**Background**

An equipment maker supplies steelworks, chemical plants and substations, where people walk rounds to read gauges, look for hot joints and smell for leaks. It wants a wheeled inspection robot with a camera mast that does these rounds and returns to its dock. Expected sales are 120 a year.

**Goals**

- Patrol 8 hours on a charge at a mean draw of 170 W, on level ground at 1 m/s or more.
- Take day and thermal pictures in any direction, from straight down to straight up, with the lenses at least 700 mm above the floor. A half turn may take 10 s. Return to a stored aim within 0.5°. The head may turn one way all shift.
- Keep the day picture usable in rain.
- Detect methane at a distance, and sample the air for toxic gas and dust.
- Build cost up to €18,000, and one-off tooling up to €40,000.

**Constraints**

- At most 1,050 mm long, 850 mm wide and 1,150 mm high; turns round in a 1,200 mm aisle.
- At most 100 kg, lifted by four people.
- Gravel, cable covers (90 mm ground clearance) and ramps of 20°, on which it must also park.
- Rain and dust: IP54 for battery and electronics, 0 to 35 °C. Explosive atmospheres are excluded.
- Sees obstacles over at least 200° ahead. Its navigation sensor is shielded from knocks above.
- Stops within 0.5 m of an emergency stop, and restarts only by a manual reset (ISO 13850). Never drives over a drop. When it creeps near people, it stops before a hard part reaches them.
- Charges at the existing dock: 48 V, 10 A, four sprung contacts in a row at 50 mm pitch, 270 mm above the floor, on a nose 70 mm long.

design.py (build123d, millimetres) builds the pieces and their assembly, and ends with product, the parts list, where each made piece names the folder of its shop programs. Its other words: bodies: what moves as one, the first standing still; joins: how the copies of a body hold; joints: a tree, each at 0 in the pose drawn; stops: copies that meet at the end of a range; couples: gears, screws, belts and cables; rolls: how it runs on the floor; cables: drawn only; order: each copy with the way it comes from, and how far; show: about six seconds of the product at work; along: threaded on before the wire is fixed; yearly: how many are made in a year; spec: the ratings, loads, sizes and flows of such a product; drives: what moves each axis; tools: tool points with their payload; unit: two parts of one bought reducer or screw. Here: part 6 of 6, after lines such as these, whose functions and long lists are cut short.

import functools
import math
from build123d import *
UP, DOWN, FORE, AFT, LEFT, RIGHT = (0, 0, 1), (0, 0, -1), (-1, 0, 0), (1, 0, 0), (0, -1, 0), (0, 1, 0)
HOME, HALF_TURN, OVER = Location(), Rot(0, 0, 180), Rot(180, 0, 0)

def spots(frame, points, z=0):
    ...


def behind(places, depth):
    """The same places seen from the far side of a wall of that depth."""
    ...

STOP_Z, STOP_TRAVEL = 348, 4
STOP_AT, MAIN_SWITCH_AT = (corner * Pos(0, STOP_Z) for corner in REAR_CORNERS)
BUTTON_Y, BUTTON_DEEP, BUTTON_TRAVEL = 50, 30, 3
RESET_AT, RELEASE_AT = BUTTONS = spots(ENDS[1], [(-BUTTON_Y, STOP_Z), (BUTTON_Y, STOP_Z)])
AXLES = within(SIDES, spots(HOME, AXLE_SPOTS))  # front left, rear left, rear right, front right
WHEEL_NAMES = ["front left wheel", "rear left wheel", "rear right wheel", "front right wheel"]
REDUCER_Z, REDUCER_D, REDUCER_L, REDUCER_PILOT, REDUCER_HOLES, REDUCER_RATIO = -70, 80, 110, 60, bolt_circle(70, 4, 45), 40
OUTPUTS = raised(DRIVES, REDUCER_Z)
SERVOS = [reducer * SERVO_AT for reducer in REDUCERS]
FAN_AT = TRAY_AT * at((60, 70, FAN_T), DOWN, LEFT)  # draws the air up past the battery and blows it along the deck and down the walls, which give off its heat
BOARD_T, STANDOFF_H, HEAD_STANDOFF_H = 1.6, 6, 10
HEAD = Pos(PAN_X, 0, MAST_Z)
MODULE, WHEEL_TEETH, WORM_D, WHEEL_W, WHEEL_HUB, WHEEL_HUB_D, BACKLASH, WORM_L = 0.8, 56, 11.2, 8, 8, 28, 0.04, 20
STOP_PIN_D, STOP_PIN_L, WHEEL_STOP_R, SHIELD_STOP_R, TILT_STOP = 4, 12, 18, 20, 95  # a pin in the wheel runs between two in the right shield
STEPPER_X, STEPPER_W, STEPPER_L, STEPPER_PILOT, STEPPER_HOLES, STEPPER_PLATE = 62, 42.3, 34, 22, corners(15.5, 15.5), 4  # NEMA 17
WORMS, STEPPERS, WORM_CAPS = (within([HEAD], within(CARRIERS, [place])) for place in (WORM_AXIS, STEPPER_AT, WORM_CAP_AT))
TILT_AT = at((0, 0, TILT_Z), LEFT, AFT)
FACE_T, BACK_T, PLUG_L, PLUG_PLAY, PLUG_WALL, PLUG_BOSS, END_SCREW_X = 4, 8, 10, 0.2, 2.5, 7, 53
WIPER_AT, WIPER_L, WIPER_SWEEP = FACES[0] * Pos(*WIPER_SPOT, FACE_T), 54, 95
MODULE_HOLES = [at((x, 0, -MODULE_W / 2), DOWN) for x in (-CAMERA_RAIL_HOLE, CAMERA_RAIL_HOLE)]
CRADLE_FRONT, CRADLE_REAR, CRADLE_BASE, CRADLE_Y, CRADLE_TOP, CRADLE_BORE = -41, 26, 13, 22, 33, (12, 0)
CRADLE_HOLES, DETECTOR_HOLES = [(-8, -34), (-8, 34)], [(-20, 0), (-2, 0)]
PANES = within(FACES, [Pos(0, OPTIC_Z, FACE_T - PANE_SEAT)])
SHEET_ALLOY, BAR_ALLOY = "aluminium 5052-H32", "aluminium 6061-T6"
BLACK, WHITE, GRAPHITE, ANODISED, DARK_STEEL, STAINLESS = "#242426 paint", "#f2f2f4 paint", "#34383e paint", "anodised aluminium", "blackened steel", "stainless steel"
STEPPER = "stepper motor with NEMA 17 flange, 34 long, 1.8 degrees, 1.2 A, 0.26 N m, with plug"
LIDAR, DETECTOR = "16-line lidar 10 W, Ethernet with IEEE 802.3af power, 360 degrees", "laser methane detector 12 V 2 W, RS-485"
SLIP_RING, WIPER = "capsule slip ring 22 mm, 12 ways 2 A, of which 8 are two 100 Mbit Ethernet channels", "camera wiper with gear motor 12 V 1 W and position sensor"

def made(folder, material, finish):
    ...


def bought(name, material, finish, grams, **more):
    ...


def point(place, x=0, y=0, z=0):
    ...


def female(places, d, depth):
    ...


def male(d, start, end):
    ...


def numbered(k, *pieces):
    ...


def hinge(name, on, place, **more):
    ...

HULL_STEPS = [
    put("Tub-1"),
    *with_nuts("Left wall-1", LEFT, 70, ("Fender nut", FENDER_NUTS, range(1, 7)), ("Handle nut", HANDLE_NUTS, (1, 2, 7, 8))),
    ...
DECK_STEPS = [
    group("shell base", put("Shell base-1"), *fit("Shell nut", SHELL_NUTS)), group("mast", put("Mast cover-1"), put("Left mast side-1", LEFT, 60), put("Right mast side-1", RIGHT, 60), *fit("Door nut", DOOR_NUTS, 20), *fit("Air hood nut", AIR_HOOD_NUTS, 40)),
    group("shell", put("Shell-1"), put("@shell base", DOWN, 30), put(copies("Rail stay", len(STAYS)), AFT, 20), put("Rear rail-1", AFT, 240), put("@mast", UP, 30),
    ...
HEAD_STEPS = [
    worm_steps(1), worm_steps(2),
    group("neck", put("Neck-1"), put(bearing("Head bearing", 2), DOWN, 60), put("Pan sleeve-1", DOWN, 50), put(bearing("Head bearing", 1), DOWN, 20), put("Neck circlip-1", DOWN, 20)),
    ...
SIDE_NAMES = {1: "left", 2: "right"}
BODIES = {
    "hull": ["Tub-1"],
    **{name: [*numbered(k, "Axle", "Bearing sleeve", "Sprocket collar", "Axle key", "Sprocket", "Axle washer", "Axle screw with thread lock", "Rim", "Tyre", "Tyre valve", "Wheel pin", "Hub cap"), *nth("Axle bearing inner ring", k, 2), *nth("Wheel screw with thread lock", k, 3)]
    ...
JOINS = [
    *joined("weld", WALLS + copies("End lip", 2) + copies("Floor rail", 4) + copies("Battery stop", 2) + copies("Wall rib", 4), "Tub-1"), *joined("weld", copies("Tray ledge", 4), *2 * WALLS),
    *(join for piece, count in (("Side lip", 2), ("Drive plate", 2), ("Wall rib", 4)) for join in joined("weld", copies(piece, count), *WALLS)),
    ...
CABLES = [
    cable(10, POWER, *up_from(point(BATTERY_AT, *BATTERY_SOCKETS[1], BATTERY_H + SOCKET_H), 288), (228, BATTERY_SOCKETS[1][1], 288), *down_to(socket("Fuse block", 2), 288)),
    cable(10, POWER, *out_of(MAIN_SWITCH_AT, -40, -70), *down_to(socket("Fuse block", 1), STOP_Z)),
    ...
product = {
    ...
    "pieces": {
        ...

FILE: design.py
        "Shaft circlip": bought("shaft circlip DIN 471 20 x 1.2, groove 19 x 1.3", "spring steel", DARK_STEEL, 1.3),
        "Pan seal": bought("rotary shaft seal 40 x 62 x 7, type AS, nbr", "rubber", "black rubber", 27.1),
        "Tilt seal": bought("rotary shaft seal 28 x 40 x 7, type AS, nbr", "rubber", "black rubber", 10),
        "Head key": bought("parallel key DIN6885 A 4 x 4 x 10, steel C45", "steel C45", "steel", 1.1),
        "Stepper motor": bought(STEPPER, "steel", "dark grey paint", 213, threads=female(spots(HOME, STEPPER_HOLES), 3, 4.5)),
        "Stepper shaft": bought(STEPPER, "steel", "steel", 7),
        "Coupling": bought("beam coupling 16 x 20 with clamp hubs, bores 5 and 6", "aluminium", "aluminium", 8),
        "Home switch": bought("Hall home switch 5 V on a post, open collector", "PA6", "black plastic", 4, threads=female([OVER], 3, 10)),
        "Home magnet": {"bought": "MAGNET 4x2"},
        "Stop pin": {"bought": "ISO2338 4x12"},
        "Slip ring": bought(SLIP_RING, "PC", "black plastic", 24),
        "Slip ring rotor": bought(SLIP_RING, "PC", "black plastic", 6),
        "Head standoff": bought("brass hexagon spacer M3 x 10, threaded right through", "brass", "nickel", 1.7, threads=female([Pos(0, 0, HEAD_STANDOFF_H)], 3, HEAD_STANDOFF_H)),
        "Standoff screw with thread lock": {"bought": "ISO10642 M3x8", "finish": STAINLESS},
        "Foot screw with thread lock": {"bought": "ISO10642 M6x16", "finish": STAINLESS},
        "Pan shaft screw with thread lock": {"bought": "ISO10642 M4x10"},
        "Slip ring screw": {"bought": "ISO7380 M3x6"},
        "Neck screw with thread lock": {"bought": "ISO4762 M4x12"},
        "Pan carrier screw with thread lock": {"bought": "ISO4762 M4x12"},
        "Tilt carrier screw with thread lock": {"bought": "ISO7380 M4x10", "finish": STAINLESS},
        "Home switch screw": {"bought": "ISO10642 M3x12", "finish": STAINLESS},
        "Stepper screw with thread lock": {"bought": "ISO4762 M3x8"},
        "Worm cap screw": {"bought": "ISO7380 M3x8"},

        "Shield screw with thread lock": {"bought": "ISO10642 M3x8", "finish": STAINLESS},
        "Lid screw": {"bought": "ISO10642 M3x8", "finish": STAINLESS},
        # cameras and gas detector
        "Tilt hub": made("tilt_hub", BAR_ALLOY, ANODISED),
        "Camera tube": made("camera_tube", "aluminium 6063-T6", WHITE),
        "Day face": made("day_face", BAR_ALLOY, GRAPHITE),
        "Thermal face": made("thermal_face", BAR_ALLOY, GRAPHITE),
        "Window bezel": made("window_bezel", SHEET_ALLOY, GRAPHITE),
        "Camera seal": made("camera_seal", "foam", "black foam"),
        "Camera back": made("camera_back", BAR_ALLOY, WHITE),
        "Camera rail": made("camera_rail", BAR_ALLOY, "aluminium"),
        "Sunshade": made("sunshade", SHEET_ALLOY, WHITE),
        "Cradle": made("cradle", BAR_ALLOY, ANODISED),
        "Hood roof": made("hood_roof", SHEET_ALLOY, WHITE),
        "Hood side": made("hood_side", SHEET_ALLOY, WHITE),
        "Day camera": bought("network block camera 1920 x 1080, 30x zoom, 12 V 5 W, with lamp and wiper outputs", "aluminium", "black paint", 290, threads=female(MODULE_HOLES, 3, 8)),
        "Thermal camera": bought("network thermal camera 384 x 288, 12 V 3 W", "aluminium", "black paint", 240, threads=female(MODULE_HOLES, 3, 8)),
        "Day window": bought("coated glass window 50.8 x 2", "glass", "clear", 10),
        "Thermal window": bought("germanium window 50.8 x 2, hard carbon coated", "glass", "#15161a plastic", 21),
        "Spot lamp": bought("white LED spot lamp 12 V 1 W, 16 mm, with lens", "PC", "white plastic", 2),
        "Light sensor": bought("daylight sensor 9 mm, 5 V", "PC", "white plastic", 1),
        "Wiper motor": bought(WIPER, "steel", "steel", 16, threads=male(8, 0, -FACE_T)),
        "Wiper arm": bought(WIPER, "stainless steel 304", "steel", 6),
        "Gas detector": bought(DETECTOR, "aluminium", ANODISED, 260, threads=female(behind(spots(HOME, DETECTOR_HOLES, CRADLE_TOP), 0), 4, 8)),
        "Detector window": bought(DETECTOR, "glass", "#15161a plastic", 4),
        "Shade spacer": bought("aluminium spacer 6 x 3.2 x 3", "aluminium", "aluminium", 0.2),
        "Hub screw with thread lock": {"bought": "ISO10642 M3x10", "finish": STAINLESS},
        "Hub set screw with thread lock": {"bought": "ISO4026 M4x5"},
        "Tube screw": {"bought": "ISO10642 M3x10", "finish": STAINLESS},
        "Module screw": {"bought": "ISO10642 M3x20", "finish": STAINLESS},
        "Shade screw": {"bought": "ISO7380 M3x14", "finish": STAINLESS},
        "Cradle screw": {"bought": "ISO7380 M4x12"},
        "Detector screw": {"bought": "ISO4762 M4x16"},
        "Hood screw": {"bought": "ISO7380 M3x8", "finish": STAINLESS},
    },
    "bodies": BODIES,
    # Flange sealant under the axle housings, contact plates, lidar, head foot, neck, tilt shields and hubs, under the heads of the contact screws and of those on the head's outside,
    # and on the threads of the deck screws, is not drawn, and neither are the grease of the worms and chains and the mounting paste between axles and rims
    # The flank panes are bonded with an elastic adhesive, which takes up their growth in the sun; its line is not drawn
    # The hull's seams are welded right round, and the open corners of deck, pedestal, shell, mast and hoods are welded shut and ground; no bead is drawn
    # The lands that the slide plates, their washers and the axle housings are clamped on are masked, and stay free of powder.
    "joins": JOINS,
    "joints": [
        *({**hinge(name, "hull", place), "axis": list(LEFT)} for name, place in zip(WHEEL_NAMES, AXLES)),
        *({**hinge(f"{side} sprocket", "hull", OUTPUTS[k - 1]), "axis": list(LEFT)} for k, side in SIDE_NAMES.items()),
        *(hinge(f"{side} rotor", "hull", SERVOS[k - 1]) for k, side in SIDE_NAMES.items()),
        hinge("pan", "hull", HEAD), hinge("pan worm", "pan", WORMS[0]),
        hinge("tilt", "pan", HEAD * TILT_AT * OVER, range=[-90, 90]), hinge("tilt worm", "pan", WORMS[1]),
        hinge("wiper", "tilt", WIPER_AT, range=[0, WIPER_SWEEP]),
        {**hinge("stop button", "hull", STOP_AT * OVER, range=[0, STOP_TRAVEL], holds_by=["Stop button head-1", "Stop button-1"]), "type": "slide"},
        hinge("main switch", "hull", MAIN_SWITCH_AT, range=[0, 90], holds_by=["Main switch key-1", "Main switch-1"]),
        *({**hinge(name.lower(), "hull", place * OVER, range=[0, BUTTON_TRAVEL], holds_by=numbered(1, f"{name} cap", name)), "type": "slide"} for name, place in (("Reset button", RESET_AT), ("Release button", RELEASE_AT))),
        hinge("fan", "hull", FAN_AT)],
    "stops": [{"joint": "tilt", "at": side * TILT_STOP, "between": ["Stop pin-1", f"Stop pin-{k}"]} for k, side in ((2, -1), (3, 1))],
    "couples": [
        *(couple for k, side, front, rear in ((1, "left", 1, 2), (2, "right", 4, 3)) for couple in (
            {"follows": f"{side} sprocket", "drive": f"front {side} wheel", "between": [f"Double sprocket-{k}", f"Sprocket-{front}"], "belt": f"Chain-{front}"},
            {"follows": f"rear {side} wheel", "drive": f"{side} sprocket", "between": [f"Sprocket-{rear}", f"Double sprocket-{k}"], "belt": f"Chain-{rear}"},
            {"follows": f"{side} rotor", "drive": f"{side} sprocket", "ratio": REDUCER_RATIO, "between": [f"Reducer input-{k}", f"Reducer output-{k}"], "unit": True})),
        {"follows": "pan worm", "drive": "pan", "ratio": -WHEEL_TEETH, "between": ["Worm-1", "Worm wheel-1"]},
        {"follows": "tilt worm", "drive": "tilt", "ratio": -WHEEL_TEETH, "between": ["Worm-2", "Worm wheel-2"]}],
    "drives": [
        *({"joint": f"front {side} wheel", "by": numbered(k, "Servo motor", "Servo rotor"), "rated": 43, "peak": 120, "speed": 399, "brake": True} for k, side in SIDE_NAMES.items()),
        {"joint": "pan", "by": numbered(1, "Stepper motor", "Stepper shaft"), "rated": 3, "peak": 5.5, "speed": 30},
        {"joint": "tilt", "by": numbered(2, "Stepper motor", "Stepper shaft"), "rated": 3, "peak": 5.5, "speed": 40},
        {"joint": "wiper", "by": ["Wiper motor-1", "Wiper arm-1"], "rated": 0.1, "peak": 0.2, "speed": 180}],
    "tools": [{"on": "Day face-1", "at": point(PANES[0]), "payload_kg": 0}],  # it carries only its own sensors
    "rolls": {"along": list(FORE), "wheels": [[name, f"Tyre-{k}"] for k, name in enumerate(WHEEL_NAMES, 1)]},
    "cables": CABLES,  # drawn on their shortest ways, without their plugs, ties and the loops that let the deck be lifted
    "order": HULL_STEPS + DECK_STEPS + HEAD_STEPS,
    "show": [
        {"move": {"roll": 600}, "seconds": 1.6},
        {"move": {"pan": 70, "tilt": 50}, "seconds": 1.2},
        {"light": True, "move": {"wiper": WIPER_SWEEP}, "seconds": 0.5},
        {"move": {"wiper": 0}, "seconds": 0.5},
        {"move": {"pan": -120, "tilt": -45}, "seconds": 1.8},
        {"move": {"pan": 0, "tilt": 0, "roll": 0}, "seconds": 1.6}],
    "spec": {"grams": 95000, "volts": 48, "watts": 170, "run_hours": 8, "size": [936, 736, 1012]},
}
